We supply storage for office servers, and our customers want nightly backups on 8 mm data cartridges.
We need an internal helical-scan tape drive for a server bay, delivered with its top open; the top cover is a separate order.

1. **Bay.** Half-height 5.25-inch, SFF-8551. The body is 146 mm wide and 41.3 mm high, and the front panel 149.2 x 42.6 mm. Allow at most 225 mm behind the panel.
2. **Mounting.** M3 threads in both sides, 47.4 and 126.6 mm behind the panel, 10 and 21.8 mm above the body's underside. The bay's screws may enter 6 mm.
3. **Cartridge.** ECMA-145: 95 mm wide, 62.5 mm long, 15 mm thick, reels 45 mm apart, tape 8 mm wide, tracks slanted 4.9 degrees. Data must be checked as it is written.
4. **Handling.** The user pushes the cartridge in and the drive takes over. A hand may push with 40 N. A cartridge that is the wrong way round must be refused. An ejected one must stand out at least 8 mm.
5. **Speed.** The tape must be ready within 10 s of insertion.
6. **Power failure.** Cartridge and tape must stay where they are. A technician must be able to free them with a screwdriver.
7. **Connections.** Four-pin disk-drive power plug and 68-pin wide SCSI at the rear. At most 12 W.
8. **Surroundings.** Office dust, 5 to 45 °C. The server's air passes over the case; the drive has no fan. The opening must close by itself.
9. **Mass.** At most 1.2 kg without the cover.
10. **Volume and cost.** 50,000 a year, at a factory cost of no more than 250 dollars.
11. **Maker.** A builder of small recording mechanisms. It has no welding line, and final assembly is by hand.

# The design

**What the bay and the cartridge leave**

Heights here count from the bezel's lower edge, so the body runs from 0.6 to 41.9 mm. Lengths count from the bezel's rear edge.

The cartridge takes 15 mm of the height. Tape guides must stand inside its mouth before they can draw the tape out, so the cartridge has to pass over them and then come down. The tallest are the guide rollers' heads, at 23.45 mm. The seated cartridge's floor is at 11.3 mm, so it must be lifted at least 12.15 mm.

I bring it in with its floor at 23.9 mm. That leaves 0.45 mm over the rollers. The carrier's lip reaches 40.9 mm, which leaves 1.0 mm for the cover.

From front to rear come the cartridge (14.5 to 77 mm when loaded), the drum (centre at 103 mm) and the main board (from 150 mm). The rear wall is at 203 mm.

**Choices that settle the layout**

| Question | Chosen | Alternative | Why it loses |
|---|---|---|---|
| Lowering the cartridge | Straight in, then straight down | Tilt it about its front end | Clearing the reel tables needs 6.9 mm of lift 25.5 mm from that end, or 15 degrees. The nose then reaches 11.3 + 16.3 + 14.5 = 42.1 mm, above the body |
| Loading and threading | One motor and a cam gear | Two motors | A second motor, reduction, driver and position switch work against the cost aim |
| Reduction | Worm, then spur gears | Spur gears only | At 5:1 a stage, 194:1 takes four stages, and the loader's spring could drive them back |
| Winding | One reel motor and a swinging idler | A motor for each reel | Cost again |
| Base for the mechanism | 1 mm steel deck | 2 mm die casting | The extra millimetre uses up the cover's room |

**One turn of the cam does everything in sequence**

The worm has one start, and its wheel 40 teeth. The wheel's 14-tooth pinion drives the cam gear's 68 teeth, so the reduction is 40 x 68/14 = 194. The worm's lead angle is atan(0.6/7.2) = 4.8 degrees, so it locks if the friction coefficient stays above about 0.08. A slot in its end takes a screwdriver through the right wall.

The cam gear turns 242 degrees. Its 54-tooth rim moves a rack 16.2 x 4.22 = 68.4 mm. The rack draws the right loader slide through a spring, and a tie shaft with two pinions moves the left one equally.

The slides need 29.5 mm to bring the carrier in and 12.8 mm to lower it through their 45 degree slots. That is 42.3 mm, done at 150 degrees. The rack's last 26.1 mm stretches the spring, which holds the carrier down.

Threading starts at 153 degrees. The cam's groove swings a lever 15.9 degrees, and a sector multiplies this by 170/18 to turn two loading gears 150 degrees. The carriages reach their stops after 126 degrees, and the other 24 wind up the link springs. Both carriages therefore seat fully even if one arrives first.

**Holding the tape to its track**

The drum is 46 mm across and leans 13 degrees. A ledge on its fixed half falls at 4.9 degrees and guides the tape's lower edge. The tape wraps about 192 degrees, so one of two opposite head pairs is always on it. One pair writes and the other checks.

Slanted posts on the carriages bring the tape level again. Each carriage's nose has a 45 degree cone, which its V-stop wedges down on the deck. The carriages are glass-filled PPS, chosen because their posts set the tape's path and must stay in place from 5 to 45 °C.

**Pieces and how they are made at 50,000 a year**

| Family | Material | Process | What it asks of the shape |
|---|---|---|---|
| Chassis, deck, gear plate, cross bar | Galvanised steel | Stamping | Bend radius of one thickness, collars for threads |
| Carrier | Stainless 304, quarter-hard | Stamping | Leaf springs cut from its own top |
| Tension and pinch arms, rack bracket | Steel DC01, nickelled | Stamping | Countersunk holes for the arms' staked pins |
| Side guides, cam gear, reel tables | Acetal | Moulding | Sliding faces, cored sections |
| Slides, rack | PA6-GF30 | Moulding | Draft, 0.12 mm backlash |
| Worm wheel, cam lever, stops | PBT-GF30 | Moulding | Ribs instead of thick walls |
| Drum seat; sector | Zinc; aluminium A380 | Die casting | Draft, holes drilled afterwards |
| Drum halves | Aluminium 6061-T6 | Turning, milling, polishing | Bore and tape face in one chucking |
| Staked posts, pins, rivets | Stainless 304 | Heading | Shoulder and staking tail |
| Worm | Free-cutting steel | Turning | Open thread, plain bore |
| Bezel, door, button | ABS V0 | Moulding | Walls near 2 mm |

Pressing, staking, clinching, snaps and screws do the work of welds.

**Bought, because others make them better**

These are the motors, heads, rotary transformer, 683 bearings, switches, sensors, lamp, connectors, standoffs and screws, and small items such as wave washers and wire clips.

**Building it by hand**

1. Clinch the standoffs into the chassis and screw in the main board.
2. Stake the deck's pins, then fit the carriages, gears, arms and reel drive.
3. Build the drum on its seat, preload its bearings with a 3 N weight, and screw it to the deck.
4. Fit the gear plate, cam gear, lever, motor, worm and worm wheel, then screw the deck into the chassis.
5. Assemble the carrier, guides and slides as one loader and screw it down. Add the rack bracket and its spring.
6. Latch on the bezel with its door and panel board.
7. Plug in the leads through the floor's windows, and set the tape rollers' height on their threads.

**Check against the brief**

The changes that this table calls for are not yet in the model: it still has the rack bracket's face at 6.0 mm with the loader spring 0.3 mm beside it, no flange at the bracket's neck, and no slot in the reel motor's rotor.

| Need | Verdict |
|---|---|
| Bay and depth | Met: 146 x 41.3 mm body, 149.2 x 42.6 mm panel, 203 mm deep of the 225 allowed |
| Mounting threads | Met for position: 47.4 and 126.6 mm back, 10 and 21.8 mm up |
| Screws entering 6 mm | Missed: the moving rack bracket's face runs exactly at 6.0 mm, with no margin. Its side must move inward, and the loader spring, 0.3 mm beside it, must make room; how far has to be worked out |
| Cartridge, and checking while writing | Provided for; recording to be tested |
| Drive takes over | To be tested: the cartridge sensor in the left guide must start the loading motor |
| 40 N push | Missed. The carrier's stops see 20 x 1.9/0.318 = 119 MPa, and quarter-hard 304 yields at about 515, but the rack bracket's neck sees 40 x 7.2/1.088 = 265 MPa, enough to bend mild sheet. It needs a flange there |
| Wrong way round refused | To be tested: a finger in the carrier meets the cartridge |
| Ejected cartridge out 8 mm | Met: 10 mm |
| Ready in 10 s | To be tested: 194 x 242/360 = 131 motor turns need about 785 rpm |
| Holds without power | To be tested, with the worm's friction |
| Freed by screwdriver | Missed in part: a screwdriver turns the worm, but the reel motor's rotor has no slot for one and must be turned with a fingertip. It must be bought with a slot that faces the floor's hole. The holes are in the side and floor, so the drive must leave the bay |
| Connectors | Met: the four-pin plug and the 68-pin connector are both at the rear wall |
| 12 W | To be tested: estimated at 9.4 W, or 0.78 A at 12 V |
| 5 to 45 °C | To be tested |
| Opening closes | Met: a sprung door, 100 x 16.3 mm, overlaps the 98 x 15.7 mm opening on all sides. It limits dust and does not seal, so running in office dust is to be tested |
| 1.2 kg | Met by estimate: about 1.0 kg |
| 250 dollars | Not costed: bought parts, tooling and hand assembly must be priced before release. One loading motor, one reel motor and stamped plates serve it |
| No welding | Met: no joint is welded |

**Weak spots, open or accepted**

- The 0.45 mm over the rollers depends on the carrier staying flat, and the track pins' play takes 0.1 mm of it. Open: the tolerances of carrier, tracks and rollers must be added up before release.
- Screws at the full 6 mm would also end only 0.2 mm from the rack and 0.3 mm from the cam gear's teeth. Open as well: if play and tolerances use up these gaps, rack and gear must move inward too.
- There is no switched position between lowered and threaded. The tape always runs with the pinch roller closed, so the capstan limits searching.
- The pinch roller and reel tables are staked, and are replaced with the whole deck.

design.py (build123d, millimetres) builds the pieces and their assembly, and ends with product, the parts list, where each made piece names the folder of its shop programs. Its other words: bodies: what moves as one, the first standing still; joins: how the copies of a body hold; joints: a tree, each at 0 in the pose drawn; stops: copies that meet at the end of a range; couples: gears, screws, belts and cables; followers: pushed along until they touch; springs: their two ends; cables: drawn only; order: each copy with the way it comes from, and how far; show: about six seconds of the product at work; stands: false if it is held, hung or bolted down; mounted: what a wall, door or bench holds; pushed: stays until it is moved on; part_of: the larger machine; yearly: how many are made in a year; spec: the ratings, loads, sizes and flows of such a product; tools: tool points with their payload; tolerances: datums, sizes and fits that matter, by piece. Part 1 of 3:

FILE: design.py
from math import acos, asin, atan2, cos, degrees, dist, pi, radians, sin, tan

from build123d import *


def polar(r, angle, about=(0, 0)):
    return about[0] + r * cos(radians(angle)), about[1] + r * sin(radians(angle))


def heading(a, b):
    return degrees(atan2(b[1] - a[1], b[0] - a[0]))


def corner(a, b, opposite):
    """The angle between sides a and b of a triangle."""
    return degrees(acos((a * a + b * b - opposite * opposite) / (2 * a * b)))


def less(a, b):
    return a[0] - b[0], a[1] - b[1]


def meshed(a, phase, teeth_a, b, teeth_b):
    """How the gear at b stands when it meshes with the one at a."""
    line = heading(a, b)
    return line + 180 + ((line - phase) * teeth_a - 180) / teeth_b


# Body and bezel: SFF-8551, half height
WIDTH, LENGTH, HEIGHT, SHEET = 146, 203, 41.3, 1
BEZEL_W, BEZEL_H, BEZEL_D, WALL, DRAFT = 149.2, 42.6, 5, 2, 1
BASE = 0.6
TOP, FLOOR, INNER = BASE + HEIGHT, BASE + SHEET, WALL - BEZEL_D
MOUNT_Y, MOUNT_Z = (47.4, 126.6), (BASE + 10, BASE + 21.8)  # M3 side holes of SFF-8551; its bottom holes would lie in the bends and are left out
SCREW_ROOM = WIDTH / 2 - 6  # the bay's screws may enter 6
COLLAR_H = {2: 0.7, 3: 1.1}  # extruded round the threads in sheet
LATCH_Z, LATCH_Y, LATCH_W, BARB_W = (15, 33), 10, 5, 4
VENT_D, VENT_Y, VENT_PITCH = 3.2, 143, 5.7
VENT_ROWS = {17: (6, 7), 22.5: (0, 1, 2, 6, 7), 28: range(8), 33.5: (6, 7)}
MID = -3.5  # centre line of the cartridge
MOUTH_W, MOUTH_Z = 98, (23.6, 39.3)  # for the 95 x 15 x 62.5 cartridge of ECMA-145
DOOR_W, DOOR_T, DOOR_H, DOOR_PIN, DOOR_FACE = 100, 1.5, 16.3, 1.8, 0.4
DOOR_AXIS = (INNER + DOOR_FACE, MOUTH_Z[0] - DOOR_FACE)  # so placed, the open door lies flush with the mouth's floor
DOOR_OPEN = 90 + degrees(asin(DOOR_FACE / (DOOR_T - DOOR_FACE)))  # its heel meets the bezel
DOOR_CRANK, DOOR_CRANK_AT, DOOR_CRANK_X = 5, 58, (-57, -58.5, -65.5)  # its web, and the end of the pin that the opener presses
DOOR_COIL_X, DOOR_WIRE, DOOR_COIL_R, DOOR_COIL_PITCH, DOOR_COILS, DOOR_LEG = -62.2, 0.25, 1.15, 0.32, 10, 7
LAMP_Z, LAMP_X = 6.4, (-50.5, -43, -35.5, 44)
BUTTON, BUTTON_RUN = (60.5, 11), 1
PANEL_Y, PANEL_SIZE, PANEL_AT = 2.2, (137, 12.2), (-0.5, 9.1)
PANEL_SCREWS = [(x, 12.3) for x in (-60, -8, 52.5)]
PCB, PANEL_HOLE, BOARD_HOLE, PILOT = 1.6, 2.4, 3.2, 1.7

# Main board, under its shield
BOARD_Z = BASE + 12
BOARD_OUTLINE = [(-70, 150), (1.5, 150), (1.5, 179.5), (70, 179.5), (70, 201.5), (-70, 201.5)]
BOARD_SCREWS = [(-65, 197), (-10, 154.5), (47, 184.5)]
SHIELD_X, SHIELD_Y, SHIELD_H, SHIELD_T, SHIELD_SKIRT, SHIELD_TIE = (-68, 0), (148.5, 192), 5, 0.4, 5, -58
SHIELD_FEET, SHIELD_HEEL, SHIELD_FOOT, SHIELD_GAP = (160, 184), -40, 4, 0.6  # only its feet touch the board
DATA_X, POWER_X, JUMPER_X, SERVICE_X = 12, -47.5, 59, -27
POWER_PINS, POWER_HOLE = [(5.08 * (k - 1.5), -8) for k in range(4)], 1.7
SOCKETS = {"sensor": (-65, 154), "loader": (-58, 154), "drum": (-48, 154), "heads": (-33.5, 154), "panel": (-20, 154), "lamp": (-3, 154),
           "reel": (9, 184), "capstan": (21, 184), "mode": (33, 184)}  # under the board
PLUG_WINDOWS = {154: ((-68.5, -14.5), (-6.2, 1.5)), 184: ((3, 37),)}  # in the floor, under the sockets
PANEL_PADS = {"main": (-23, 5), "cartridge": (-66, 6), -1: (-61, 6), 1: (55.5, 5), "protect": (22, 5), "type": (27.5, 5)}
CLIP, LANES = (-34, 167), {-29: (22, 126), -10.7: (76, 131)}  # the leads' lanes on the floor, and their clips

# Deck and its staked pins
UNDER = BASE + 6
DECK = UNDER + SHEET
DECK_OUTLINE = [(-70.3, 6), (70.3, 6), (70.3, 76), (71.5, 80), (71.5, 122), (70.3, 124.4), (70.3, 177.5), (5, 177.5), (5, 147.3), (-70.3, 147.3)]
DECK_SCREWS = [(-48, 20.5), (41, 20.5), (-63, 132), (-10, 143.5), (52, 173.5)]
STANDOFF, CLINCH_HOLE, STAKE_HOLE, STAKE_CONE, STAKE_DEPTH = 4.2, 4.2, 1.7, 2.5, 0.4
PIN, PIN_HOLE, PIN_HEAD, HEAD_H, DRIVE_PIN, KNURL_HOLE = 3, 3.2, 5.4, 0.6, 2.5, 1.98
DATUMS, RELEASE = [(MID - 38, 22), (MID + 38, 22)], (MID, 20)  # pins that locate the cartridge and unlock its reels
SEAT_H, SEATS = 3.7, [(-40.4, 49.5), (28.4, 58)]  # the cartridge lies on the datum pins' collars and on two seat pins
FEELERS = {"protect": (MID - 31, 17.5), "type": (MID + 31, 17.5)}  # switches under its write-inhibit and recognition holes
FEELER_EAR, FEELER_RUN = 5, 2

# Loader: the carrier runs in, then drops
MODULE, BACKLASH = 0.6, 0.12
CARRIER_W, CARRIER_T, CARRIER_Z, CARRIER_Y, STRIP_Y = 100, 0.6, (23.3, 39.9), (14, 48.1), (7.5, 12.5, 26)
TRACK_Y, TRACK_Z, RUN_IN, DROP = (21, 42), 29.3, 29.5, 12.8  # the ejected cartridge stands 10 proud, and the sills drop 0.2 below the seats
GUIDE_X, GUIDE_T, GUIDE_END, GUIDE_TOP, RAIL_Z, FOOT_T = CARRIER_W / 2 + 0.3, 2.2, 76, 39.2, 33.2, 2
RIM, FOOT_X = {-1: 10.2, 1: 8.7}, {-1: 13.4, 1: 11.5}
FOOT_Y, KEY_Y, EYE, CARTRIDGE_EYE = (24, 64), (14, 44), (64, 18.4), (45.4, 36)
BAR_T, BAR_X, BAR_Y, BAR_SCREW_Z, BAR_SCREW_Y = 0.8, (-58.5, 49), (76, 88), 35.7, {-1: (70.5, 77.5), 1: (48, 72)}
SLIDE_X, SLIDE_T, SLIDE_TOP, SLIDE_Y, SKID_Y = GUIDE_X + GUIDE_T + 0.15, 1.4, RAIL_Z - 0.2, (5.2, 47), (6.2, 43)
SPRING_X, SPRING_Y, SPRING_END, PUSH_Y = 63.2, (12, 67), 26, 39
TIE_Y, TIE_Z, TIE_D = 53.5, 9.55, 1.5  # the shaft that ties both slides together
TIE_TEETH, TIE_SHIFT, TIE_W, TIE_BORE = 10, 0.4, 2.5, 1.45
TIE_R = MODULE * TIE_TEETH / 2
OPENER, OPENER_TURN, OPENER_PEG = (29, 35.8), 15.4, (16, 37.8)  # the lever on the left guide that opens the door for a cartridge on its way out
OPENER_X = MID - GUIDE_X - RIM[-1]

# Loading drive: worm, wheel, cam gear, rack
WHEEL_Z, PINION_Z, CAM_Z, DRUM_GEAR_Z, SHIFT = 40, 14, 68, 54, 0.3
CAM = (45.9, 126)
WHEEL = polar(MODULE * (PINION_Z + CAM_Z) / 2, 75, CAM)
WORM_D, WORM_L, WORM_BORE, WORM_LEAD, WORM_SLOT = 7.2, 11, 2, pi * MODULE, 1
MOTOR_D, MOTOR_L, MOTOR_X, MOTOR_Y, MOTOR_Z = 24.4, 30.8, 38, WHEEL[1] + (MODULE * WHEEL_Z + WORM_D) / 2, 27
MOTOR_SCREWS = [polar(8.5, a) for a in (120, 300)]
PLATE_Z, PLATE_SCREWS = UNDER + 7, [(56, 102.5), (12, 154), (58.5, 147)]
CAM_FACE, CAM_TOP, WHEEL_TOP = (19.3, 22.5), UNDER + 17, PLATE_Z + 16
CAM_TURN, CAM_RISE = 242, (153, 240)  # degrees: the whole cycle, and the part of it that threads the tape
RACK_R = MODULE * DRUM_GEAR_Z / 2
RACK_X, RACK_T, RACK_RUN, CAM_BODY = CAM[0] + RACK_R, 3.2, RACK_R * radians(CAM_TURN), RACK_R + 0.8
RACK_PINS, RACK_RIVETS = [(64.2, y) for y in (9.7, 31.5)], [(68.4, y) for y in (84, 120.5)]  # its pins run in the deck, its back on the rivets
BRACKET_Z, BRACKET_SCREWS = DECK + 6.2, [(63.1, y) for y in (15.5, 25.5)]
SWITCH_AT, SWITCH_TURNS, LOBE_H, SWITCH_EAR = 135, (0, 152, CAM_TURN), 1.2, (24, -5.8)  # mode switch: ejected, lowered, threaded
AT_SWITCH = Pos(*CAM, PLATE_Z + SHEET) * Rot(0, 0, SWITCH_AT)
SWITCH_SCREW = tuple((AT_SWITCH * Pos(*SWITCH_EAR)).position)[:2]

# Threading: cam lever, sector, two loading gears, two carriages in curved slots
AXIS_X = -10
LOAD_Z, SMALL_Z, SECTOR_Z = 34, 18, 170
LOAD = {s: (AXIS_X + s * MODULE * LOAD_Z / 2, 104) for s in (-1, 1)}
LEVER = polar(MODULE * (SMALL_Z + SECTOR_Z) / 2, -11.5, LOAD[1])
LEVER_L, HUB_D = 32, 6.4
LEVER_AT = heading(LEVER, CAM) + corner(LEVER_L, dist(LEVER, CAM), 17)
LEVEL_A, LEVEL_B = (4.6, 6.5), (2.6, 4.5)  # under the deck
SLOT_R, SWING, PIN_AT, ROLLER_AT = 55.5, 66, (-32.5, -46.5), -38.5
ARC = {s: (AXIS_X - s * 21, 102) for s in (-1, 1)}
CARRIAGE_T, CARRIAGE_HEAD, CARRIAGE_INNER, SLOT_W, TAPE_Z = 3.2, 4.8, 44, PIN + 0.15, (14.3, 22.4)
NOSE_R, NOSE_H = 3.8, 1.4  # a 45 degree cone, which its stop wedges down on the deck
FLANGE, ROLLER_BOSS = (2.1, 4.6, 0.8), 5.4  # the rollers' height is set on their threads, and locked with compound
SLANT_D, SLANT, SLANT_TURN, SLANT_PLACE = 2.5, 16.4, 21.4, (48.8, -40.2)  # so set, a post turns the tape from the drum's helix level onto its roller
ARM_L, ARM_W, LINK_R, LINK_WIRE, OVERTRAVEL = 38.5, 3.5, 6.5, 0.6, 24  # the gears run on against the link springs


def on_arc(side, r, angle):
    """A point about the centre of that side's slot."""
    return polar(r, 90 - side * (90 - angle), ARC[side])


ROLLER = {s: on_arc(s, 56, ROLLER_AT) for s in (-1, 1)}
SLANT_AT = {s: Pos(*on_arc(s, *SLANT_PLACE), sum(TAPE_Z) / 2) * Rot(0, 0, -s * SLANT_TURN) * Rot(0, -SLANT, 0) for s in (-1, 1)}
LOAD_AT = {s: heading(LOAD[s], on_arc(s, SLOT_R, PIN_AT[0])) for s in (-1, 1)}
LOAD_TURN = heading(LOAD[1], on_arc(1, SLOT_R, PIN_AT[0] + SWING)) - LOAD_AT[1] + OVERTRAVEL
LEVER_TURN = LOAD_TURN * SMALL_Z / SECTOR_Z
STOP_SCREW, STOP_PEG, GUARD = {-1: (-41, 143), 1: (19.5, 143.5)}, {-1: (-44.5, 135), 1: (3, 143)}, (-36.2, 132)

# Mode slider, pinch arm, tension arm
MODE_Y, MODE_ARM, MODE_AT = 47, 46.5, -87
MODE_PINS = [(-36, MODE_Y), (30, MODE_Y)]
MODE_PIN, MODE_END = (polar(MODE_ARM, MODE_AT - turn, LEVER) for turn in (0, LEVER_TURN))
MODE_RUN = MODE_PIN[0] - MODE_END[0]
CAPSTAN, CAPSTAN_D, TOWER, CAPSTAN_SCREWS = (40.5, 87.2), 2.5, (44, 91.7), [(47.5, 83.2), (43.5, 98.4)]
PINCH, PINCH_L, TYRE_D, SLEEVE_D, TAKE_UP = (39, 66), 17.7, 7.5, 4.8, (26, 71.3)
PINCH_TURN = 180 - heading(PINCH, CAPSTAN) - corner(PINCH_L, dist(PINCH, CAPSTAN), (TYRE_D + CAPSTAN_D) / 2)
PINCH_ROLLER = polar(PINCH_L, 180, PINCH)
TENSION, TENSION_L, TENSION_AT, TENSION_TURN, FIXED_GUIDE = (-45.5, 61.5), 29, 15, 86, (-48, 84.3)
CRANK, ARM_Z, BUSH_D, BUSH_Z, BUSH_FLARE = 7.5, DECK + 0.1, 4, 2.7, 0.25  # each arm's shaft runs in a bush that is swaged into the deck
TAIL = (6.3, 194)  # in its last 9 degrees the tension arm brakes the supply reel, and taut tape eases the brake
BRAKE, BRAKE_END, BRAKE_R, BRAKE_TURN, PAD = (-40, 29), (-42.4, 55), 9, 2.2, (2.5, 5, 1)
PINCH_CRANK = (8.4, -53.5)  # longer than the tension arm's, so that the roller closes after the carriages have seated
PINCH_PIN, TENSION_PIN = polar(*PINCH_CRANK, PINCH), polar(CRANK, 90 - TENSION_TURN / 2, TENSION)
ANCHORS, CRANK_Z = [(-8.5, 55, 4.4), (-67.5, 58, 3.5)], 3.6
LAMP, LAMP_Z0, LAMP_FOOT, LAMP_SCREW, SENSOR = (MID, 59), 7.8, 1.3, (-9, 65), (-64, 98)
NOSE_SEAT = (0, 4)  # behind the lamp: it bears the cartridge's nose, so that the leaf springs press its other end on the datum pins

# Reels, 45 apart as in the cartridge, and their swinging idler
REEL_MODULE, REEL_Z, IDLER_Z, REEL_PINION_Z, REEL_LEVEL = 0.5, 40, 42, 17, (8.7, 10.7)
REELS, REEL_MOTOR = {s: (MID + s * 22.5, 40) for s in (-1, 1)}, (MID + 5.5, 24.5)
REEL_SCREWS = [polar(8, a, REEL_MOTOR) for a in (188, 352)]
IDLER_L = REEL_MODULE * (IDLER_Z + REEL_PINION_Z) / 2
IDLER_AT, IDLER_LEFT = (heading(REEL_MOTOR, REELS[s]) + s * corner(IDLER_L, dist(REEL_MOTOR, REELS[s]), REEL_MODULE * (IDLER_Z + REEL_Z) / 2)
                        for s in (1, -1))
IDLER, IDLER_SWING, IDLER_TAIL = polar(IDLER_L, IDLER_AT, REEL_MOTOR), IDLER_LEFT - IDLER_AT, (13, -172)
IDLER_PIN = polar(IDLER_TAIL[0], IDLER_AT + IDLER_TAIL[1], REEL_MOTOR)
TABLE_FLOOR, TABLE_SEAT, TABLE_TOP = 2.95, 6.1, 10.6

# Drum: high side to the right, with the heads' circle centred on the tape's middle
DRUM, DRUM_RISE, TILT = (AXIS_X + 1.8, 103), 3, 13
SEAT_TOP = Pos(0, 0, DRUM_RISE) * Rot(0, -TILT, 0)
DRUM_AT = Pos(*DRUM, DECK) * SEAT_TOP
DRUM_D, LOWER_H, LOWER_FLOOR, UPPER_Z, WEB_Z, REGISTER = 46, 7.3, 4.1, (7.5, 18), (9, 12), 0.8
HELIX, DRUM_FLAT = 4.9, 0.3 - DRUM_RISE  # the track angle of ECMA-145; the drum's low side is milled off above the deck
LEDGE, LEDGE_FROM, WRAP, LEDGE_CUTTER = 0.5, 183, 195, 4  # the tape lies on the drum from 174 to 366 degrees, and the ledge runs on until it is clear
LEDGE_Z = (7, 7 - DRUM_D / 2 * radians(WRAP) * tan(radians(HELIX)))
GROOVES, GROOVE_W, GROOVE_DEPTH = [10.5 + k * 1.2 for k in range(6)], 0.5, 0.2
HUB_Z, BEARING_H, COLLAR_Z, HEAD_R, DRUM_SCREW_R = (5.7, 21.4), 3, 25.4, 17, 16.5
ROTOR_D, FERRITE_H = 29, 2.4  # the transformer's halves are glued 0.1 apart, on a shim
DRUM_SCREWS, DRUM_LEAD = [polar(DRUM_SCREW_R, a) for a in (0, 55, -55)], polar(15.2, 100)
SEAT_SCREWS, SEAT_PEGS = [(AXIS_X - DRUM[0], y) for y in (-19.5, 19.5)], [polar(20.3, a) for a in (-60, 60)]
LEAD_HOLE = tuple((DRUM_AT * Pos(*DRUM_LEAD, -3)).position)[:2]
STATOR_TURN, STATOR_SCREWS, STATOR_SLOT, SET_SCREW_Z = 0, [(0, 4.5), (0, -4.5)], 9.3, COLLAR_Z - 1.75
CUT = Mode.SUBTRACT


def boss(points, d, z0, z1, draft=0, mode=Mode.ADD, plane=Plane.XY):
    """Round bosses or holes from z0 to z1, narrowing toward z1."""
    with BuildSketch(plane.offset(z0)) as s:
        with Locations(*points):
            Circle(d / 2)
    extrude(s.sketch, (z1 - z0), taper=draft, mode=mode)


def block(x, y, z, mode=Mode.ADD):
    with Locations((min(x), min(y), min(z))):
        Box(*(abs(b - a) for a, b in (x, y, z)), align=Align.MIN, mode=mode)


def outline(points, radius=0, mode=Mode.ADD):
    """A polygon with rounded corners."""
    with BuildSketch() as s:
        Polygon(*points, align=None)
        if radius:
            fillet(s.vertices(), radius)
    face = s.face()
    add(face if face.normal_at().Z > 0 else -face, mode=mode)


def slot(a, b, width, mode=Mode.ADD):
    with Locations(((a[0] + b[0]) / 2, (a[1] + b[1]) / 2)):
        SlotCenterToCenter(dist(a, b), width, rotation=heading(a, b), mode=mode)


def arc_slot(centre, r, start, turn, width, mode=Mode.ADD):
    SlotArc(Edge.make_three_point_arc(*(polar(r, start + turn * k / 2, centre) for k in range(3))), width, mode=mode)


def folded(points, t, plane, start, end):
    """Sheet of thickness t, left of the line through points, bent at a radius of t and extruded along the plane's normal."""
    with BuildSketch(plane.offset(start)) as s:
        with BuildLine():
            Polyline(*points)
            offset(amount=t, side=Side.LEFT, kind=Kind.INTERSECTION)
        make_face()
        for at in points[1:-1]:
            for rank, radius in ((1, t), (0, 2 * t)):
                fillet(s.vertices().sort_by_distance(at)[rank], radius)
    extrude(s.sketch, end - start, dir=plane.z_dir)


def stake_holes(points, face, into, t=SHEET, plane=Plane.XY):
    """Holes for staked pins, countersunk from the face at that height."""
    boss(points, STAKE_HOLE, face, face + into * t, mode=CUT, plane=plane)
    boss(points, STAKE_CONE, face, face + into * STAKE_DEPTH, 45, CUT, plane)


def teeth(module, count, phase=0, shift=0, some=None):
    """An involute gear's outline, 20 degrees, with a tooth at phase; some: only that many teeth, as a sector."""
    pitch = module * count / 2
    base, root, tip = pitch * cos(radians(20)), pitch - (1.25 - shift) * module, pitch + (1 + shift) * module
    involute = lambda r: tan(acos(base / r)) - acos(base / r)
    half = lambda r: degrees((module * (pi / 2 + 2 * shift * tan(radians(20))) - BACKLASH / 2) / (2 * pitch) + involute(pitch) - involute(max(r, base)))
    radii, edges, ends = (root, (root + tip) / 2, tip), [], []
    for k in range(some or count):
        up, down = ([polar(r, phase + 360 * k / count + way * half(r)) for r in radii[::-way]] for way in (-1, 1))
        edges += [Edge.make_three_point_arc(*up), Edge.make_line(up[2], down[0]), Edge.make_three_point_arc(*down)]
        ends += [up[0], down[2]]
    ends += [(0, 0), (0, 0)] * bool(some) + ends[:1]
    add(Face(Wire(edges + [Edge.make_line(a, b) for a, b in zip(ends[1::2], ends[2::2])])))


def rack_teeth(first, last):
    """The flanks of these teeth as (depth, along): depth 0 is the pitch line, and a gap lies at 0."""
    pitch, root = pi * MODULE, 1.25 * MODULE
    half = lambda x: pitch / 4 - BACKLASH / 4 + x * tan(radians(20))
    return [(x, (k + 0.5) * pitch + way * half(x)) for k in range(first, last) for x, way in ((root, -1), (-MODULE, -1), (-MODULE, 1), (root, 1))]


def leaving(r, tip, way):
    """The angle at which a spring's leg that ends at tip leaves a coil of radius r."""
    return heading((0, 0), tip) + way * degrees(acos(r / dist((0, 0), tip)))


def turned(profile):
    """The piece that this (r, z) section gives about z."""
    with BuildPart() as p:
        with BuildSketch(Plane.XZ):
            outline(profile)
        revolve(axis=Axis.Z)
    return p.part


def ring(inner, outer, height):
    return turned([(inner / 2, 0), (outer / 2, 0), (outer / 2, height), (inner / 2, height)])

# Housing


def make_chassis():
    half = WIDTH / 2
    with BuildPart() as p:
        folded([(-half, TOP), (-half, BASE), (half, BASE), (half, TOP)], SHEET, Plane.XZ, -LENGTH, 0)
        block((-68, 69.8), (LENGTH - 3, LENGTH), (0, TOP), CUT)
        folded([(LENGTH - 4, BASE), (LENGTH, BASE), (LENGTH, 32)], SHEET, Plane.YZ, -66.6, 68.6)
        with BuildSketch(Plane.XZ.offset(-LENGTH)):
            outline([(-34.5, 14), (66, 14), (66, 29), (49.5, 29), (49.5, 27.2), (18, 27.2), (18, 29), (-34.5, 29)], 0.6)
            with Locations((POWER_X, 8.8)):
                RectangleRounded(24.5, 8.6, 0.6)
            with Locations((-58.5, 20.2), (-42, 20.2)):
                SlotOverall(9, 2)
        extrude(amount=SHEET, mode=CUT)
        with BuildSketch(Plane.YZ):  # both side walls: notches for the cover, latch windows, earthing tongues
            with Locations((57.8, TOP), (145, TOP)):
                Trapezoid(7, 13, 96)
            with Locations((24, TOP), (93.5, TOP)):
                RectangleRounded(6, 3, 0.5)
            with Locations(*[(LATCH_Y + 1.7, z) for z in LATCH_Z]):
                RectangleRounded(4, BARB_W + 0.2, 0.5)
            for y in MOUNT_Y:
                arc_slot((y, 29.5), 3.3, 70, 260, 1.3)
        extrude(amount=half, both=True, mode=CUT)
        with BuildSketch(Plane.YZ.offset(-half)):  # left wall: vents
            with Locations(*[(VENT_Y + k * VENT_PITCH, z) for z, row in VENT_ROWS.items() for k in row]):
                Circle(VENT_D / 2)
            slot((164, 18), (170, 18), VENT_D)
            outline([(190, 27), (LENGTH + 5, 27), (LENGTH + 5, TOP + 5), (190, TOP + 5)], 1)
            slot((191.5, 17.5), (LENGTH, 17.5), 3)
        extrude(amount=SHEET, mode=CUT)
        for side in (-1, 1):
            holes = [(y, z) for y in MOUNT_Y for z in MOUNT_Z]
            boss(holes, 3 + SHEET, side * (half - SHEET), side * (half - SHEET - COLLAR_H[3]), plane=Plane.YZ)
            boss(holes, 3, side * half, side * (half - 3), mode=CUT, plane=Plane.YZ)
        boss(DECK_SCREWS + BOARD_SCREWS, CLINCH_HOLE, BASE, FLOOR, mode=CUT)
        boss([(MOTOR_Y, MOTOR_Z)], 5, half, half - SHEET, mode=CUT, plane=Plane.YZ)  # a screwdriver turns the worm when the power is off
        with BuildSketch(Plane.XY.offset(BASE)):  # to wind the tape in by hand, plug the leads and clip them
            with Locations(REEL_MOTOR):
                Circle(7)
            for y, spans in PLUG_WINDOWS.items():
                for left, right in spans:
                    with Locations(((left + right) / 2, y)):
                        RectangleRounded(right - left, 9, 1)
            with Locations(*[(x, y + (13 if y < LENGTH / 2 else -13)) for x, places in LANES.items() for y in places]):
                RectangleRounded(12, 10, 1)
        extrude(amount=SHEET, mode=CUT)
    return p.part


def lamp_windows(grow):
    """Rewind, ready, forward and status."""
    with BuildSketch() as s:
        for x, turn in ((LAMP_X[0], 180), (LAMP_X[2], 0)):
            with Locations((x, LAMP_Z)):
                RegularPolygon(2.8 + 2 * grow, 3, rotation=turn)
        with Locations((LAMP_X[1], LAMP_Z)):
            Rectangle(2.8 + 2 * grow, 4.8 + 2 * grow)
        with Locations((LAMP_X[3], LAMP_Z)):
            Rectangle(4.8 + 2 * grow, 2.8 + 2 * grow)
        fillet(s.vertices(), 0.3 + grow)
    add(s.sketch)


def button_face(grow):
    outline([polar(7 + 2 * grow, a) for a in (90, 210, 330)], 1.2 + grow)


DOOR_ENDS, DOOR_CRANK_PIN = {-1: DOOR_COIL_X - 0.5, 1: MID + DOOR_W / 2 + 2.4}, polar(DOOR_CRANK, DOOR_CRANK_AT - 90)


def door_groove(start, end, width):
    with BuildSketch(Plane.YZ.offset(start)) as s:
        slot((DOOR_AXIS[1], -DOOR_AXIS[0]), (DOOR_AXIS[1], -1), width)
    extrude(s.sketch, end - start, mode=CUT)


def make_bezel():
    """x and y as seen from the front; z = 0 is the rear edge."""
    inner = -INNER
    with BuildPart() as p:
        with BuildSketch():
            with Locations((0, BEZEL_H / 2)):
                RectangleRounded(BEZEL_W, BEZEL_H, 1)
        extrude(amount=BEZEL_D, taper=DRAFT)
        fillet(p.edges().group_by(Axis.Z)[-1], 0.5)
        with BuildSketch():
            with Locations((0, BEZEL_H / 2)):
                RectangleRounded(BEZEL_W - 3.6, BEZEL_H - 3.6, 0.6)
        extrude(amount=inner, taper=DRAFT, mode=CUT)
        block((MID - MOUTH_W / 2, MID + MOUTH_W / 2), MOUTH_Z, (inner, BEZEL_D), CUT)
        with BuildSketch(Plane.XY.offset(BEZEL_D)):
            with Locations((MID, sum(MOUTH_Z) / 2)):
                Rectangle(MOUTH_W + 3, MOUTH_Z[1] - MOUTH_Z[0] + 3)
        extrude(amount=-1, taper=56.5, mode=CUT)
        with BuildSketch(Plane.XY.offset(inner)):
            lamp_windows(0.1)
            with Locations(BUTTON):
                button_face(0.2)
        extrude(amount=WALL, mode=CUT)
        boss(PANEL_SCREWS, 4.6, inner, -PANEL_Y, DRAFT)
        boss(PANEL_SCREWS, PILOT + 0.1, -PANEL_Y, inner + 0.5, 0.6, CUT)
        for side in (-1, 1):
            seat = (MID + side * GUIDE_X, MID + side * (GUIDE_X + 1.6))  # for the door's pins
            block(seat, (DOOR_AXIS[1] - 2.5, DOOR_AXIS[1] + 2.5), (0.1, inner))
            door_groove(MID + side * (MOUTH_W / 2 + 0.1), DOOR_ENDS[side] + side * 0.2, DOOR_PIN + 0.2)
            wall = WIDTH / 2 - SHEET
            for y in LATCH_Z:  # latches
                with BuildSketch(Plane.XY.offset(inner)):
                    with Locations((side * (wall - 0.7), y)):
                        Rectangle(1.5, LATCH_W)
                extrude(amount=-inner - LATCH_Y - 3, taper=0.6)
                block((side * (wall - 0.5), side * (wall + 1)), (y - BARB_W / 2, y + BARB_W / 2), (0, inner))
                with BuildSketch(Plane.XZ.offset(-y)):
                    outline([(side * (wall + x), z - LATCH_Y) for x, z in ((-0.3, 0), (0.8, 0), (0.8, -0.5), (-0.3, -3))])
                extrude(amount=BARB_W / 2, both=True)
        door_groove(DOOR_CRANK_X[0] + 0.3, DOOR_ENDS[-1] - 0.2, 2.9)  # for the door's crank and spring
    return p.part


def make_door():
    """x along its pins, the face toward +z."""
    web, crank, end = (x - MID for x in DOOR_CRANK_X)
    with BuildPart() as p:
        block((-DOOR_W / 2, DOOR_W / 2), (0, DOOR_H), (DOOR_FACE - DOOR_T, DOOR_FACE))
        with Locations(*[(x, 7.5, DOOR_FACE) for x in (-44, 44)]):
            Box(2, 11, 0.8, mode=CUT)
        for side in (-1, 1):
            boss([(0, 0)], DOOR_PIN, side * (MOUTH_W / 2 + 0.3), DOOR_ENDS[side] - MID, plane=Plane.YZ)
        with BuildSketch(Plane.YZ.offset(web)):
            slot((0, 0), DOOR_CRANK_PIN, DOOR_PIN)
            outline([(0, 0), DOOR_CRANK_PIN, (DOOR_CRANK_PIN[0] + DOOR_PIN / 2, DOOR_CRANK_PIN[1]), (DOOR_CRANK_PIN[0] + DOOR_PIN / 2, 0)])
        extrude(amount=crank - web)
        boss([DOOR_CRANK_PIN], DOOR_PIN, crank, end, plane=Plane.YZ)
    return p.part


DOOR_TIPS = (polar((DOOR_PIN + DOOR_WIRE) / 2, DOOR_CRANK_AT - 90, polar(DOOR_CRANK + 1, DOOR_CRANK_AT)),  # under the crank
             (DOOR_WIRE / 2 - DOOR_FACE, -DOOR_LEG))  # on the bezel
DOOR_LEAVES = leaving(DOOR_COIL_R, DOOR_TIPS[0], -1), leaving(DOOR_COIL_R, DOOR_TIPS[1], 1)
DOOR_COIL_L = DOOR_COIL_PITCH * (DOOR_COILS + (DOOR_LEAVES[0] - DOOR_LEAVES[1]) / 360)


def make_door_spring():
    with BuildPart() as p:
        add(ring(2 * DOOR_COIL_R - DOOR_WIRE - 0.02, 2 * DOOR_COIL_R + DOOR_WIRE + 0.02, DOOR_COIL_L + DOOR_WIRE + 0.02).moved(Pos(0, 0, -DOOR_WIRE / 2 - 0.01)))
        for tip, leaves, z in zip(DOOR_TIPS, DOOR_LEAVES, (0, DOOR_COIL_L)):
            root = polar(DOOR_COIL_R, leaves)
            boss([(0, 0)], DOOR_WIRE, 0, dist(root, tip), plane=Plane((*root, z), z_dir=(*less(tip, root), 0)))
    return p.part


def make_eject_button():
    with BuildPart() as p:
        with BuildSketch():
            button_face(0)
        extrude(amount=WALL + BUTTON_RUN + 0.3)
        fillet(p.edges().group_by(Axis.Z)[-1], 0.4)
        with BuildSketch():
            button_face(0.9)
        extrude(amount=-1)
        boss([(0, 0)], 4.4, -1, -0.5, mode=CUT)  # holds the switch 0.3 in, of its 1.3
    return p.part


def make_light_guide():  # one bar behind the four windows
    with BuildPart() as p:
        with BuildSketch():
            lamp_windows(0)
        extrude(amount=WALL)
        with BuildSketch():
            outline([(LAMP_X[0] - 4, LAMP_Z - 3.5), (LAMP_X[3] + 4, LAMP_Z - 3.5), (LAMP_X[3] + 4, LAMP_Z + 3.5), (LAMP_X[0] - 4, LAMP_Z + 3.5)], 1)
        extrude(amount=-1.5)
        boss([(x, LAMP_Z) for x in LAMP_X], 2.6, -1.5, -3.8)
        boss([(LAMP_X[2] + 6, LAMP_Z), (LAMP_X[3] - 6, LAMP_Z)], 2.6, -1.5, INNER - PANEL_Y, DRAFT)
    return p.part


def make_panel_board():
    with BuildPart() as p:
        with BuildSketch():
            with Locations(PANEL_AT):
                Rectangle(*PANEL_SIZE)
        extrude(amount=PCB)
        boss(PANEL_SCREWS, PANEL_HOLE, 0, PCB, mode=CUT)
    return p.part


def make_main_board():
    with BuildPart() as p:
        with BuildSketch():
            outline(BOARD_OUTLINE, 1)
        extrude(amount=PCB)
        boss(BOARD_SCREWS, BOARD_HOLE, 0, PCB, mode=CUT)
        boss([(POWER_X + x, LENGTH + y) for x, y in POWER_PINS], POWER_HOLE, 0, PCB, mode=CUT)
    return p.part


def make_shield():
    (x0, x1), (y0, y1), t = SHIELD_X, SHIELD_Y, SHIELD_T
    with BuildPart() as p:
        folded([(x1, 0), (x1, SHIELD_H), (x0, SHIELD_H), (x0, 0)], t, Plane.XZ, -y1 + 2, -y0 - 2)
        block(SHIELD_X, SHIELD_Y, (0, SHIELD_GAP), CUT)
        for y in SHIELD_FEET:
            for x in (x0, x1 - t):
                block((x, x + t), (y - SHIELD_FOOT / 2, y + SHIELD_FOOT / 2), (0, SHIELD_GAP))
        folded([(y1, SHIELD_GAP), (y1, SHIELD_H), (y0, SHIELD_H), (y0, -SHIELD_SKIRT)], t, Plane.YZ, x0 + 2, x1 - 2)
        block((SHIELD_HEEL - SHIELD_FOOT / 2, SHIELD_HEEL + SHIELD_FOOT / 2), (y1 - t, y1), (0, SHIELD_GAP))
        block((SHIELD_TIE - 5, SHIELD_TIE + 5), (y1 - 2, y1), (0, SHIELD_H), CUT)
        boss(BOARD_SCREWS[1:2], 6.5, 0, SHIELD_H, mode=CUT)  # for the screw under it
    return p.part


# Deck


def guide_screws(side):
    return [(MID + side * (GUIDE_X + FOOT_X[side]), y) for y in FOOT_Y]


def by_drum(points):
    return [(DRUM[0] + x, DRUM[1] + y) for x, y in points]


FEELER_SCREWS = [(x, y + FEELER_EAR) for x, y in FEELERS.values()]
DECK_TAPS = [*guide_screws(-1), *guide_screws(1), *STOP_SCREW.values(), *FEELER_SCREWS, LAMP_SCREW, SENSOR]


def make_deck():
    with BuildPart() as p:
        with BuildSketch():
            outline(DECK_OUTLINE, 2)
            for side in (-1, 1):
                arc_slot(ARC[side], SLOT_R, 90 - side * (90 - PIN_AT[1]), side * (SWING + PIN_AT[0] - PIN_AT[1] + 1), SLOT_W, CUT)
                with Locations(*[(MID + side * (GUIDE_X + GUIDE_T / 2), y) for y in KEY_Y]):
                    Rectangle(GUIDE_T + 0.2, 5.3, mode=CUT)
                with Locations((MID + side * (SLIDE_X + TIE_W / 2), TIE_Y)):
                    RectangleRounded(TIE_W + 1.2, 7.6, 0.5, mode=CUT)
            slot(polar(0.1, 90, RACK_PINS[0]), polar(RACK_RUN - 0.1, 90, RACK_PINS[1]), PIN_HOLE, CUT)
            arc_slot(DRUM, DRUM_D / 2, 152, 56, 3.5, CUT)
            arc_slot(PINCH, *PINCH_CRANK, -PINCH_TURN - 4, DRIVE_PIN + 0.3, CUT)
            arc_slot(TENSION, CRANK, heading(TENSION, TENSION_PIN), TENSION_TURN - 1, DRIVE_PIN + 0.3, CUT)
            arc_slot(REEL_MOTOR, IDLER_TAIL[0], IDLER_AT + IDLER_TAIL[1] + 0.6, IDLER_SWING - 1.2, DRIVE_PIN + 0.3, CUT)
            slot(CAPSTAN, TOWER, 7, CUT)
            slot((-57.5, 92.5), (-54.5, 94), 2.5, CUT)
        extrude(amount=SHEET)
        for d, points in ((3.4, DECK_SCREWS), (CLINCH_HOLE, PLATE_SCREWS + [CAM]), (2.4, CAPSTAN_SCREWS + REEL_SCREWS + by_drum(SEAT_SCREWS)),
                          (4.2, [REEL_MOTOR, LAMP]), (BUSH_D, [PINCH, TENSION]), (3.2, [LEAD_HOLE]), (HUB_D + 0.1, [LEVER]),
                          (2.1, [*STOP_PEG.values(), *by_drum(SEAT_PEGS)])):
            boss(points, d, 0, SHEET, mode=CUT)
        boss([PINCH, TENSION], BUSH_D + 2 * BUSH_FLARE, SHEET, SHEET - BUSH_FLARE, 45, CUT)
        boss(DECK_TAPS, 2 + SHEET, 0, -COLLAR_H[2])
        boss(DECK_TAPS, 2, SHEET, -SHEET, mode=CUT)
        stake_holes([BRAKE, FIXED_GUIDE, *RACK_RIVETS, *REELS.values(), *DATUMS, *SEATS, RELEASE], 0, 1)
        stake_holes([*LOAD.values(), *MODE_PINS, *[at[:2] for at in ANCHORS]], SHEET, -1)
    return p.part


def make_gear_plate():
    rear, flange = MOTOR_Y + 10, (MOTOR_Y - 9.5, MOTOR_Y + 10)
    with BuildPart() as p:
        with BuildSketch():
            outline([(50.8, 87), (60.2, 87), (60.2, 100), (68, 112), (68, flange[0] - 1.5), (MOTOR_X - 3, flange[0] - 1.5), (MOTOR_X - 3, rear), (5, rear),
                     (5, 149.5), (23, 149.5), (26, 122), (32, 108), (50.8, 101)], 0.7)
        extrude(amount=SHEET)
        folded([(MOTOR_X - 5, 0), (MOTOR_X + SHEET, 0), (MOTOR_X + SHEET, MOTOR_Z - PLATE_Z + 11.5)], SHEET, Plane.XZ, -flange[1], -flange[0])
        axis = (MOTOR_Y, MOTOR_Z - PLATE_Z)
        boss([axis], 6.6, MOTOR_X, MOTOR_X + SHEET, mode=CUT, plane=Plane.YZ)
        boss([(axis[0] + y, axis[1] + z) for y, z in MOTOR_SCREWS], 3.4, MOTOR_X, MOTOR_X + SHEET, mode=CUT, plane=Plane.YZ)
        for d, points in ((2 * RACK_R + 2.4, [CAM]), (3.4, PLATE_SCREWS), (CLINCH_HOLE, [WHEEL]), (HUB_D - 0.1, [LEVER])):
            boss(points, d, 0, SHEET, mode=CUT)
        boss([SWITCH_SCREW], 2 + SHEET, 0, -COLLAR_H[2])
        boss([SWITCH_SCREW], 2, SHEET, -SHEET, mode=CUT)
    return p.part


def stake_tail(t):
    """The upset end of a pin in sheet of thickness t, below the shoulder at z = 0."""
    return [(0, -t), (STAKE_CONE / 2, -t), (STAKE_HOLE / 2, STAKE_DEPTH - t), (STAKE_HOLE / 2, 0)]


def rivet(shoulder, head=PIN_HEAD, d=PIN, high=HEAD_H):
    top = shoulder + high
    return [(d / 2, 0), (d / 2, shoulder), (head / 2, shoulder), (head / 2, top - 0.2), (head / 2 - 0.2, top), (0, top)]


def post(foot):
    """A tape guide that stands at this height; the tape runs in its groove."""
    low, high = TAPE_Z[0] - 0.1 - foot, TAPE_Z[1] + 0.1 - foot
    return [(PIN / 2, 0), (PIN / 2, low), (1.3, low), (1.3, high), (PIN / 2, high), (PIN / 2, high + HEAD_H), (0, high + HEAD_H)]


POST, FIXED_POST = post(ARM_Z + SHEET), post(DECK)
SEAT_PIN = [(PIN / 2, 0), (PIN / 2, SEAT_H), (0, SEAT_H)]
DATUM_PIN = [(PIN / 2, 0), (PIN / 2, SEAT_H - 0.8), (2.5, SEAT_H - 0.8), (2.5, SEAT_H), (1.47, SEAT_H), (1.47, SEAT_H + 1), (0.5, SEAT_H + 2.7),
             (0, SEAT_H + 2.7)]  # for the 3 mm datum holes of ECMA-145
RELEASE_PIN = [(DRIVE_PIN / 2, 0), (DRIVE_PIN / 2, 2.6), (0.8, 3.2), (0.8, 9.6), (0.65, 9.9), (0, 9.9)]
DRIVE_GROOVE = (3.5, 4.7)
DRIVE = [(DRIVE_PIN / 2, 0), (DRIVE_PIN / 2, DRIVE_GROOVE[0]), (1, DRIVE_GROOVE[0]), (1, DRIVE_GROOVE[1]), (DRIVE_PIN / 2, DRIVE_GROOVE[1]),
         (DRIVE_PIN / 2, 5.2), (0.75, 5.7), (0, 5.7)]
GUIDE_ROLLER, PINCH_SLEEVE = (2.5, 4, TAPE_Z[1] - TAPE_Z[0]), (3.1, SLEEVE_D, 14)
PIVOT, GEAR_RIVET, IDLER_RIVET, TRACK_PIN = rivet(SHEET + 0.15), rivet(RACK_T + 0.25), rivet(1.7), rivet(4.3, 4.4)

OPENER_PIN = TRACK_PIN[:-1] + [(PIN / 2, TRACK_PIN[-1][1]), (PIN / 2, 12), (0, 12)]
ARM_SHAFT = rivet(ARM_Z - BUSH_Z + 0.1, 4.4, PIN - 0.03)
ARM_BUSH = [(PIN / 2, BUSH_Z), (2.3, BUSH_Z), (2.3, UNDER), (BUSH_D / 2, UNDER), (BUSH_D / 2, DECK - BUSH_FLARE), (BUSH_D / 2 + BUSH_FLARE, DECK),
            (BUSH_D / 2 + BUSH_FLARE, ARM_Z), (PIN / 2, ARM_Z)]
PINCH_AXLE = rivet(PINCH_SLEEVE[2] + 0.2, 4.2, high=0.4)  # the cartridge runs in over its flat head
CARRIAGE_PIN = [(0, -3), (CARRIAGE_HEAD / 2, -3), (CARRIAGE_HEAD / 2, -1.15), (PIN / 2, -1.15), (PIN / 2, 0), (1, 0), (1, CARRIAGE_T),
                (0.7, CARRIAGE_T + 0.3), (0, CARRIAGE_T + 0.3)]
ROLLER_L = GUIDE_ROLLER[2] + 0.05
ROLLER_THREAD = (-14.2, -ROLLER_L - FLANGE[2] - 0.4)
ROLLER_PIN = [(0, ROLLER_THREAD[0]), (1, ROLLER_THREAD[0]), (1, ROLLER_THREAD[1]), (0.87, ROLLER_THREAD[1]), (0.87, -ROLLER_L - FLANGE[2]),
              (1.065, -ROLLER_L - FLANGE[2]), (1.065, -ROLLER_L), (1.225, -ROLLER_L), (1.225, 0), (2.3, 0), (2.3, 0.8), (2.1, 1), (0, 1)]  # its head is the tape's upper flange
ROLLER_SLOT = (0.6, 0.5)
SLANT_POST = [(0, -9.6), (0.95, -9.6), (SLANT_D / 2 + 0.01, -9.2), (SLANT_D / 2 + 0.01, 4.3), (1.05, 4.5), (0, 4.5)]  # from the tape's middle
TIE_END = SLIDE_X + TIE_W
TIE_SHAFT = [(0, -TIE_END), (0.55, -TIE_END), (TIE_D / 2, 0.3 - TIE_END), (TIE_D / 2, TIE_END - 0.3), (0.55, TIE_END), (0, TIE_END)]


def make_guide_post():
    return turned(stake_tail(SHEET) + POST)


def make_fixed_guide():
    return turned(stake_tail(SHEET) + FIXED_POST)


def make_release_pin():
    return turned(stake_tail(SHEET) + RELEASE_PIN)


def make_datum_pin():
    return turned(stake_tail(SHEET) + DATUM_PIN)


def make_seat_pin():
    return turned(stake_tail(SHEET) + SEAT_PIN)


def make_arm_shaft():
    return turned(stake_tail(SHEET) + ARM_SHAFT)


def make_arm_bush():
    return turned(ARM_BUSH)


def make_drive_pin():
    return turned(stake_tail(SHEET) + DRIVE)


def make_pivot_rivet():
    return turned(stake_tail(SHEET) + PIVOT)


def make_gear_rivet():
    return turned(stake_tail(SHEET) + GEAR_RIVET)


def make_idler_rivet():
    return turned(stake_tail(SHEET) + IDLER_RIVET)


def make_pinch_axle():
    return turned(stake_tail(SHEET) + PINCH_AXLE)


def make_track_pin():
    return turned(stake_tail(CARRIER_T) + TRACK_PIN)


def make_opener_pin():  # a track pin that reaches on to the door's opener
    return turned(stake_tail(CARRIER_T) + OPENER_PIN)


def make_carriage_pin():  # its head runs under the deck
    return turned(CARRIAGE_PIN)


def make_roller_pin():
    with BuildPart() as p:
        add(turned(ROLLER_PIN))
        with Locations((0, 0, ROLLER_PIN[-1][1])):
            Box(FLANGE[1], ROLLER_SLOT[0], 2 * ROLLER_SLOT[1], mode=CUT)
    return p.part


def make_roller_flange():
    return ring(*FLANGE)


def make_slant_post():
    return turned(SLANT_POST)


# Loader


def make_guide(side):
    """A side guide; x = 0 is its inner face."""
    rim, end = RIM[side], GUIDE_END + 6 * (side < 0)
    outer = Plane.YZ.offset(side * GUIDE_T)
    with BuildPart() as p:
        with BuildSketch(Plane.YZ):
            outline([(6, DECK), (end, DECK), (end, GUIDE_TOP), (0.2, GUIDE_TOP), (0.2, 18.8), (6, 18.8)])
            with Locations(*[(y, DECK) for y in KEY_Y]):
                Rectangle(5, 1.8)
            with Locations((DOOR_AXIS[0] + DOOR_PIN / 2 + 0.1, DOOR_AXIS[1])):  # shuts the seat of the door's pin
                Rectangle(2, DOOR_PIN - 0.2, align=(Align.MIN, Align.CENTER))
            for y in TRACK_Y:
                with BuildLine(mode=Mode.PRIVATE) as track:
                    FilletPolyline((y, TRACK_Z), (y + RUN_IN, TRACK_Z), (y + RUN_IN, TRACK_Z - DROP), radius=1.8)
                SlotArc(track.wire(), PIN_HOLE, mode=CUT)
            (first, second), floor, foot = (y + RUN_IN for y in TRACK_Y), TRACK_Z - PIN_HOLE / 2, TRACK_Z - DROP - PIN_HOLE / 2
            if side < 0:  # leads the rear pin over the front one's drop
                outline([(first, floor), (first, floor - 1.2), (first + 4.5, floor)], mode=CUT)
            else:  # this side is open between the drops
                outline([(first, floor), (first, foot), (second, foot), (second, floor)], mode=CUT)
            with Locations(EYE):
                Circle(1.5, mode=CUT)
            with Locations((TIE_Y, TIE_Z)):
                Circle(TIE_D / 2 + 0.1, mode=CUT)
        extrude(amount=side * GUIDE_T)
        with BuildSketch(outer):
            outline([(0.2, RAIL_Z), (end, RAIL_Z), (end, GUIDE_TOP), (0.2, GUIDE_TOP)])
        extrude(amount=side * (rim - GUIDE_T), taper=0.6)
        chamfer(p.edges().group_by(Axis.X)[-(side > 0)].sort_by(Axis.Z)[-1], 0.6)
        with BuildSketch(Plane.YZ.offset(side * rim)):
            stations = (-0.5, 16, *((OPENER[0], CARTRIDGE_EYE[0]) if side < 0 else (32,)), *BAR_SCREW_Y[side], end + 0.7)
            rib = lambda y: {16: 0.9, 32: 0.9, CARTRIDGE_EYE[0]: 3.2}.get(y, 2.3)
            for a, b in zip(stations, stations[1:]):
                if b - a > 6.5:
                    outline([(a + rib(a), RAIL_Z + 1.7), (b - rib(b), RAIL_Z + 1.7), (b - rib(b), GUIDE_TOP - 1.7), (a + rib(a), GUIDE_TOP - 1.7)], 0.6)
        extrude(amount=-side * (rim - GUIDE_T), taper=DRAFT, mode=CUT)
        boss([(y, BAR_SCREW_Z) for y in BAR_SCREW_Y[side]], PILOT, side * rim, side * (rim - 6.7), mode=CUT, plane=Plane.YZ)
        with BuildSketch(outer):
            for a, b in ((6, MOUNT_Y[0] - 2.2), (TIE_Y + 4.2, end)):
                outline([(a, DECK), (b, DECK), (b, DECK + FOOT_T + 0.1), (a, DECK + FOOT_T + 0.1)])
        extrude(amount=side * (rim + 5.2 - GUIDE_T), taper=0.5)
        with BuildSketch(Plane.XY.offset(DECK)):
            for y in FOOT_Y:
                slot((side * FOOT_X[side], y), (side * (rim + 6), y), 2.3)
        extrude(amount=3, mode=CUT)
        if side < 0:
            with BuildSketch(Plane.YZ):
                outline([(78.2, DECK), (end, DECK), (end, 37), (80, 37), (78.2, 30)])
            extrude(amount=2.1)
            with BuildSketch(Plane.YZ):  # the ledge that holds the lid up as the cartridge drops
                outline([(75.8, DECK + 0.2), (77.8, DECK + 0.2), (77.8, 21.2), (end - 0.2, 21.2), (end - 0.2, 23.2), (75.8, 23.2)], 0.4)
            extrude(amount=5.3, taper=DRAFT)
            for d, start, stop in ((4.2, -rim, -5.2), (2.95, -5.2, -0.8), (1, -0.8, 0)):  # the cartridge sensor's seat
                boss([CARTRIDGE_EYE], d, start, stop, 0.6, CUT, Plane.YZ)
            boss([OPENER], KNURL_HOLE, -rim, 4 - rim, mode=CUT, plane=Plane.YZ)
            boss([OPENER_PEG], 1.6, -rim, -rim - 1.2, plane=Plane.YZ)
    return p.part


def make_door_opener():
    """The rising carrier's pin lifts its tail, and its toe presses the door's crank; near the front the pin lets it go again."""
    toe, back, pin = DOOR_AXIS[1] + DOOR_CRANK_PIN[0] + DOOR_PIN / 2, OPENER_PEG[1] - 0.8, TRACK_Z + PIN / 2
    lowered = lambda *at: polar(dist(OPENER, at), heading(OPENER, at) - OPENER_TURN, OPENER)
    with BuildPart() as p:
        with BuildSketch(Plane.YZ):
            outline([(INNER + 0.3, toe), (3, toe), (9, back - 3.2), (OPENER[0], back - 4.4), lowered(40, pin), lowered(54.5, pin), lowered(54.5, pin + 3),
                     lowered(38, pin + 4), (OPENER[0] + 2, back), (7.5, back), (INNER + 0.3, toe + 2)], 0.5)
            with Locations(OPENER):
                Circle(3.4)
                Circle(PIN_HOLE / 2 - 0.05, mode=CUT)
        extrude(amount=-SHEET)
    return p.part


def make_cross_bar():
    left, right, top = MID - GUIDE_X - RIM[-1], MID + GUIDE_X + RIM[1], BAR_T
    low = RAIL_Z + 0.2 - GUIDE_TOP
    with BuildPart() as p:
        with BuildSketch() as plan:
            outline([(left + 2, 61), (BAR_X[0], 61), (BAR_X[0], BAR_Y[0]), (BAR_X[1], BAR_Y[0]), (BAR_X[1], 40.5), (right - 2, 40.5), (right - 2, 83),
                     (right + 0.8, 83), (right + 0.8, BAR_Y[1]), (left - 0.8, BAR_Y[1]), (left - 0.8, 83), (left + 2, 83)])
            inside = plan.vertices().filter_by_position(Axis.Y, BAR_Y[0], BAR_Y[0])
            fillet([v for v in plan.vertices() if v not in inside], 0.6)
            fillet(plan.vertices().filter_by_position(Axis.Y, BAR_Y[0], BAR_Y[0]), 7)
            with Locations((-4, BAR_Y[0])):
                Rectangle(13.6, 8.2, mode=CUT)
        extrude(amount=BAR_T)
        folded([(right + BAR_T, low), (right + BAR_T, top), (right - 4, top)], BAR_T, Plane.XZ, -81, -44)
        folded([(left + 4, top), (left - BAR_T, top), (left - BAR_T, low)], BAR_T, Plane.XZ, -81, -62)
        folded([(BAR_Y[0] + 6, top), (BAR_Y[0] + 1.6, top), (BAR_Y[0] + 1.6, -6)], BAR_T, Plane.YZ, -9.6, 1.6)
        boss([(40.7, 82.5)], 6.5, 0, top, mode=CUT)
        boss([(52, 47.5), (52, 64.3), (-60.8, 64.5)], 2, 0, top, mode=CUT)
        for side, x in ((-1, left), (1, right)):
            boss([(y, BAR_SCREW_Z - GUIDE_TOP) for y in BAR_SCREW_Y[side]], 2.4, x, x + side * BAR_T, mode=CUT, plane=Plane.YZ)
    return p.part


LEAF, LEAF_X, LEAF_Y, LEAF_GAP, LIP_RISE = (4.5, 16), 38.5, 20, 0.8, 12
DIMPLE, DIMPLE_X, BEAD, BEAD_Y = (1.6, 0.6), 44.2, (88, 1, 0.5), 14.8  # the flat top, and the height
RAMP, RAMP_Y, RAMP_RISE = (4, 8), 27.5, 12  # in both sides, to centre the 95 wide cartridge
FINGER, FINGER_X, FINGER_Y = (4, 2.3), -45.9, 39.5  # runs in the channel of ECMA-145 and unlocks the lid; it stops a cartridge that is the wrong way round
SILL, SILL_Y, BACK_STOP = 11, 18.9, (5.3, 3.2)  # the stops lie under the cartridge's lid


def make_carrier():
    half, t, (low, top), (front, rear) = CARRIER_W / 2, CARRIER_T, CARRIER_Z, CARRIER_Y
    with BuildPart() as p:
        folded([(half - SILL, low), (half, low), (half, top), (-half, top), (-half, low), (SILL - half, low)], t, Plane.XZ, 2.5 - rear, -front)
        with BuildSketch(Plane.YZ):
            outline([(STRIP_Y[2], top - 3), (rear, top - 3), (rear, top + 1), (STRIP_Y[2], top + 1)])
            outline([(front, 33), (front, low), (SILL_Y, low), (SILL_Y, 26.5)])
            with Locations((EYE[0] - RUN_IN, EYE[1] + DROP)):
                Circle(1.5)
            with Locations(CARTRIDGE_EYE):  # lets the lamp's light reach the cartridge sensor
                Rectangle(3, 3)
        extrude(amount=half, both=True, mode=CUT)
        lip = polar(STRIP_Y[1] - STRIP_Y[0], 180 - LIP_RISE, (STRIP_Y[1], top - t))
        folded([lip, (STRIP_Y[1], top - t), (front + 1, top - t)], t, Plane.YZ, 2 - half, half - 2)
        for side in (-1, 1):
            folded([(rear - 4, low), (rear, low), (rear, low + BACK_STOP[1])], t, Plane.YZ, side * (half - SILL), side * (half - SILL + BACK_STOP[0]))
            knee = (SILL_Y - 1, low + t)  # the sills' lips are turned down
            folded([(SILL_Y + 1, low + t), knee, polar(3, 200, knee)], t, Plane.YZ, side * (half - SILL), side * (half - 2))
            stake_holes([(y, TRACK_Z) for y in TRACK_Y], side * (half - t), side, t, Plane.YZ)
            with BuildSketch(Plane.XY.offset(top)):
                with Locations((side * (LEAF_X + LEAF_GAP / 2), LEAF_Y)):
                    Rectangle(LEAF[1] + LEAF_GAP, LEAF[0] + 2 * LEAF_GAP)
                with Locations((side * LEAF_X, LEAF_Y)):
                    Rectangle(*LEAF[::-1], mode=CUT)
            extrude(amount=-t, mode=CUT)
            for face, mode in ((top - t, Mode.ADD), (top, CUT)):
                boss([(side * DIMPLE_X, LEAF_Y)], DIMPLE[0] + 2 * DIMPLE[1], face, face - DIMPLE[1], 45, mode)
            block((side * half, side * (half - t)), (RAMP_Y - RAMP[1] / 2, RAMP_Y + RAMP[1] / 2), (TRACK_Z - RAMP[0] / 2, TRACK_Z + RAMP[0] / 2), CUT)
            roots = [(side * x, RAMP_Y - RAMP[1] / 2) for x in (half, half - t)]
            with BuildSketch(Plane.XY.offset(TRACK_Z)):
                outline(roots + [polar(RAMP[1], 90 + side * RAMP_RISE, at) for at in roots[::-1]])
            extrude(amount=RAMP[0] / 2 - 0.05, both=True)
        for face, mode in ((top, Mode.ADD), (top - t, CUT)):
            with BuildSketch(Plane.XY.offset(face)):
                with Locations((0, BEAD_Y)):
                    SlotOverall(BEAD[0] + 2 * BEAD[2], BEAD[1] + 2 * BEAD[2])
            extrude(amount=BEAD[2], taper=45, mode=mode)
        with Locations((FINGER_X, FINGER_Y, low + t / 2)):
            Box(FINGER[1], FINGER[0], t, align=(Align.MIN, Align.CENTER, Align.CENTER), mode=CUT)
            Box(t, FINGER[0] - 0.1, FINGER[1], align=(Align.CENTER, Align.CENTER, Align.MIN))
        boss([(-28, 20.5), (28, 20.5)], 3, top - t, top, mode=CUT)
        boss([(0, 20.5), (20, 23)], 1.8, top - t, top, mode=CUT)
    return p.part


SPRING_EYE, SKID_X = (SPRING_X - MID - SLIDE_X, SPRING_Y[0] - 2.4), TIE_W + 0.25
TEETH_PITCH = TIE_Z + TIE_R + TIE_SHIFT * MODULE
TEETH_ROOT = TEETH_PITCH + 1.25 * MODULE
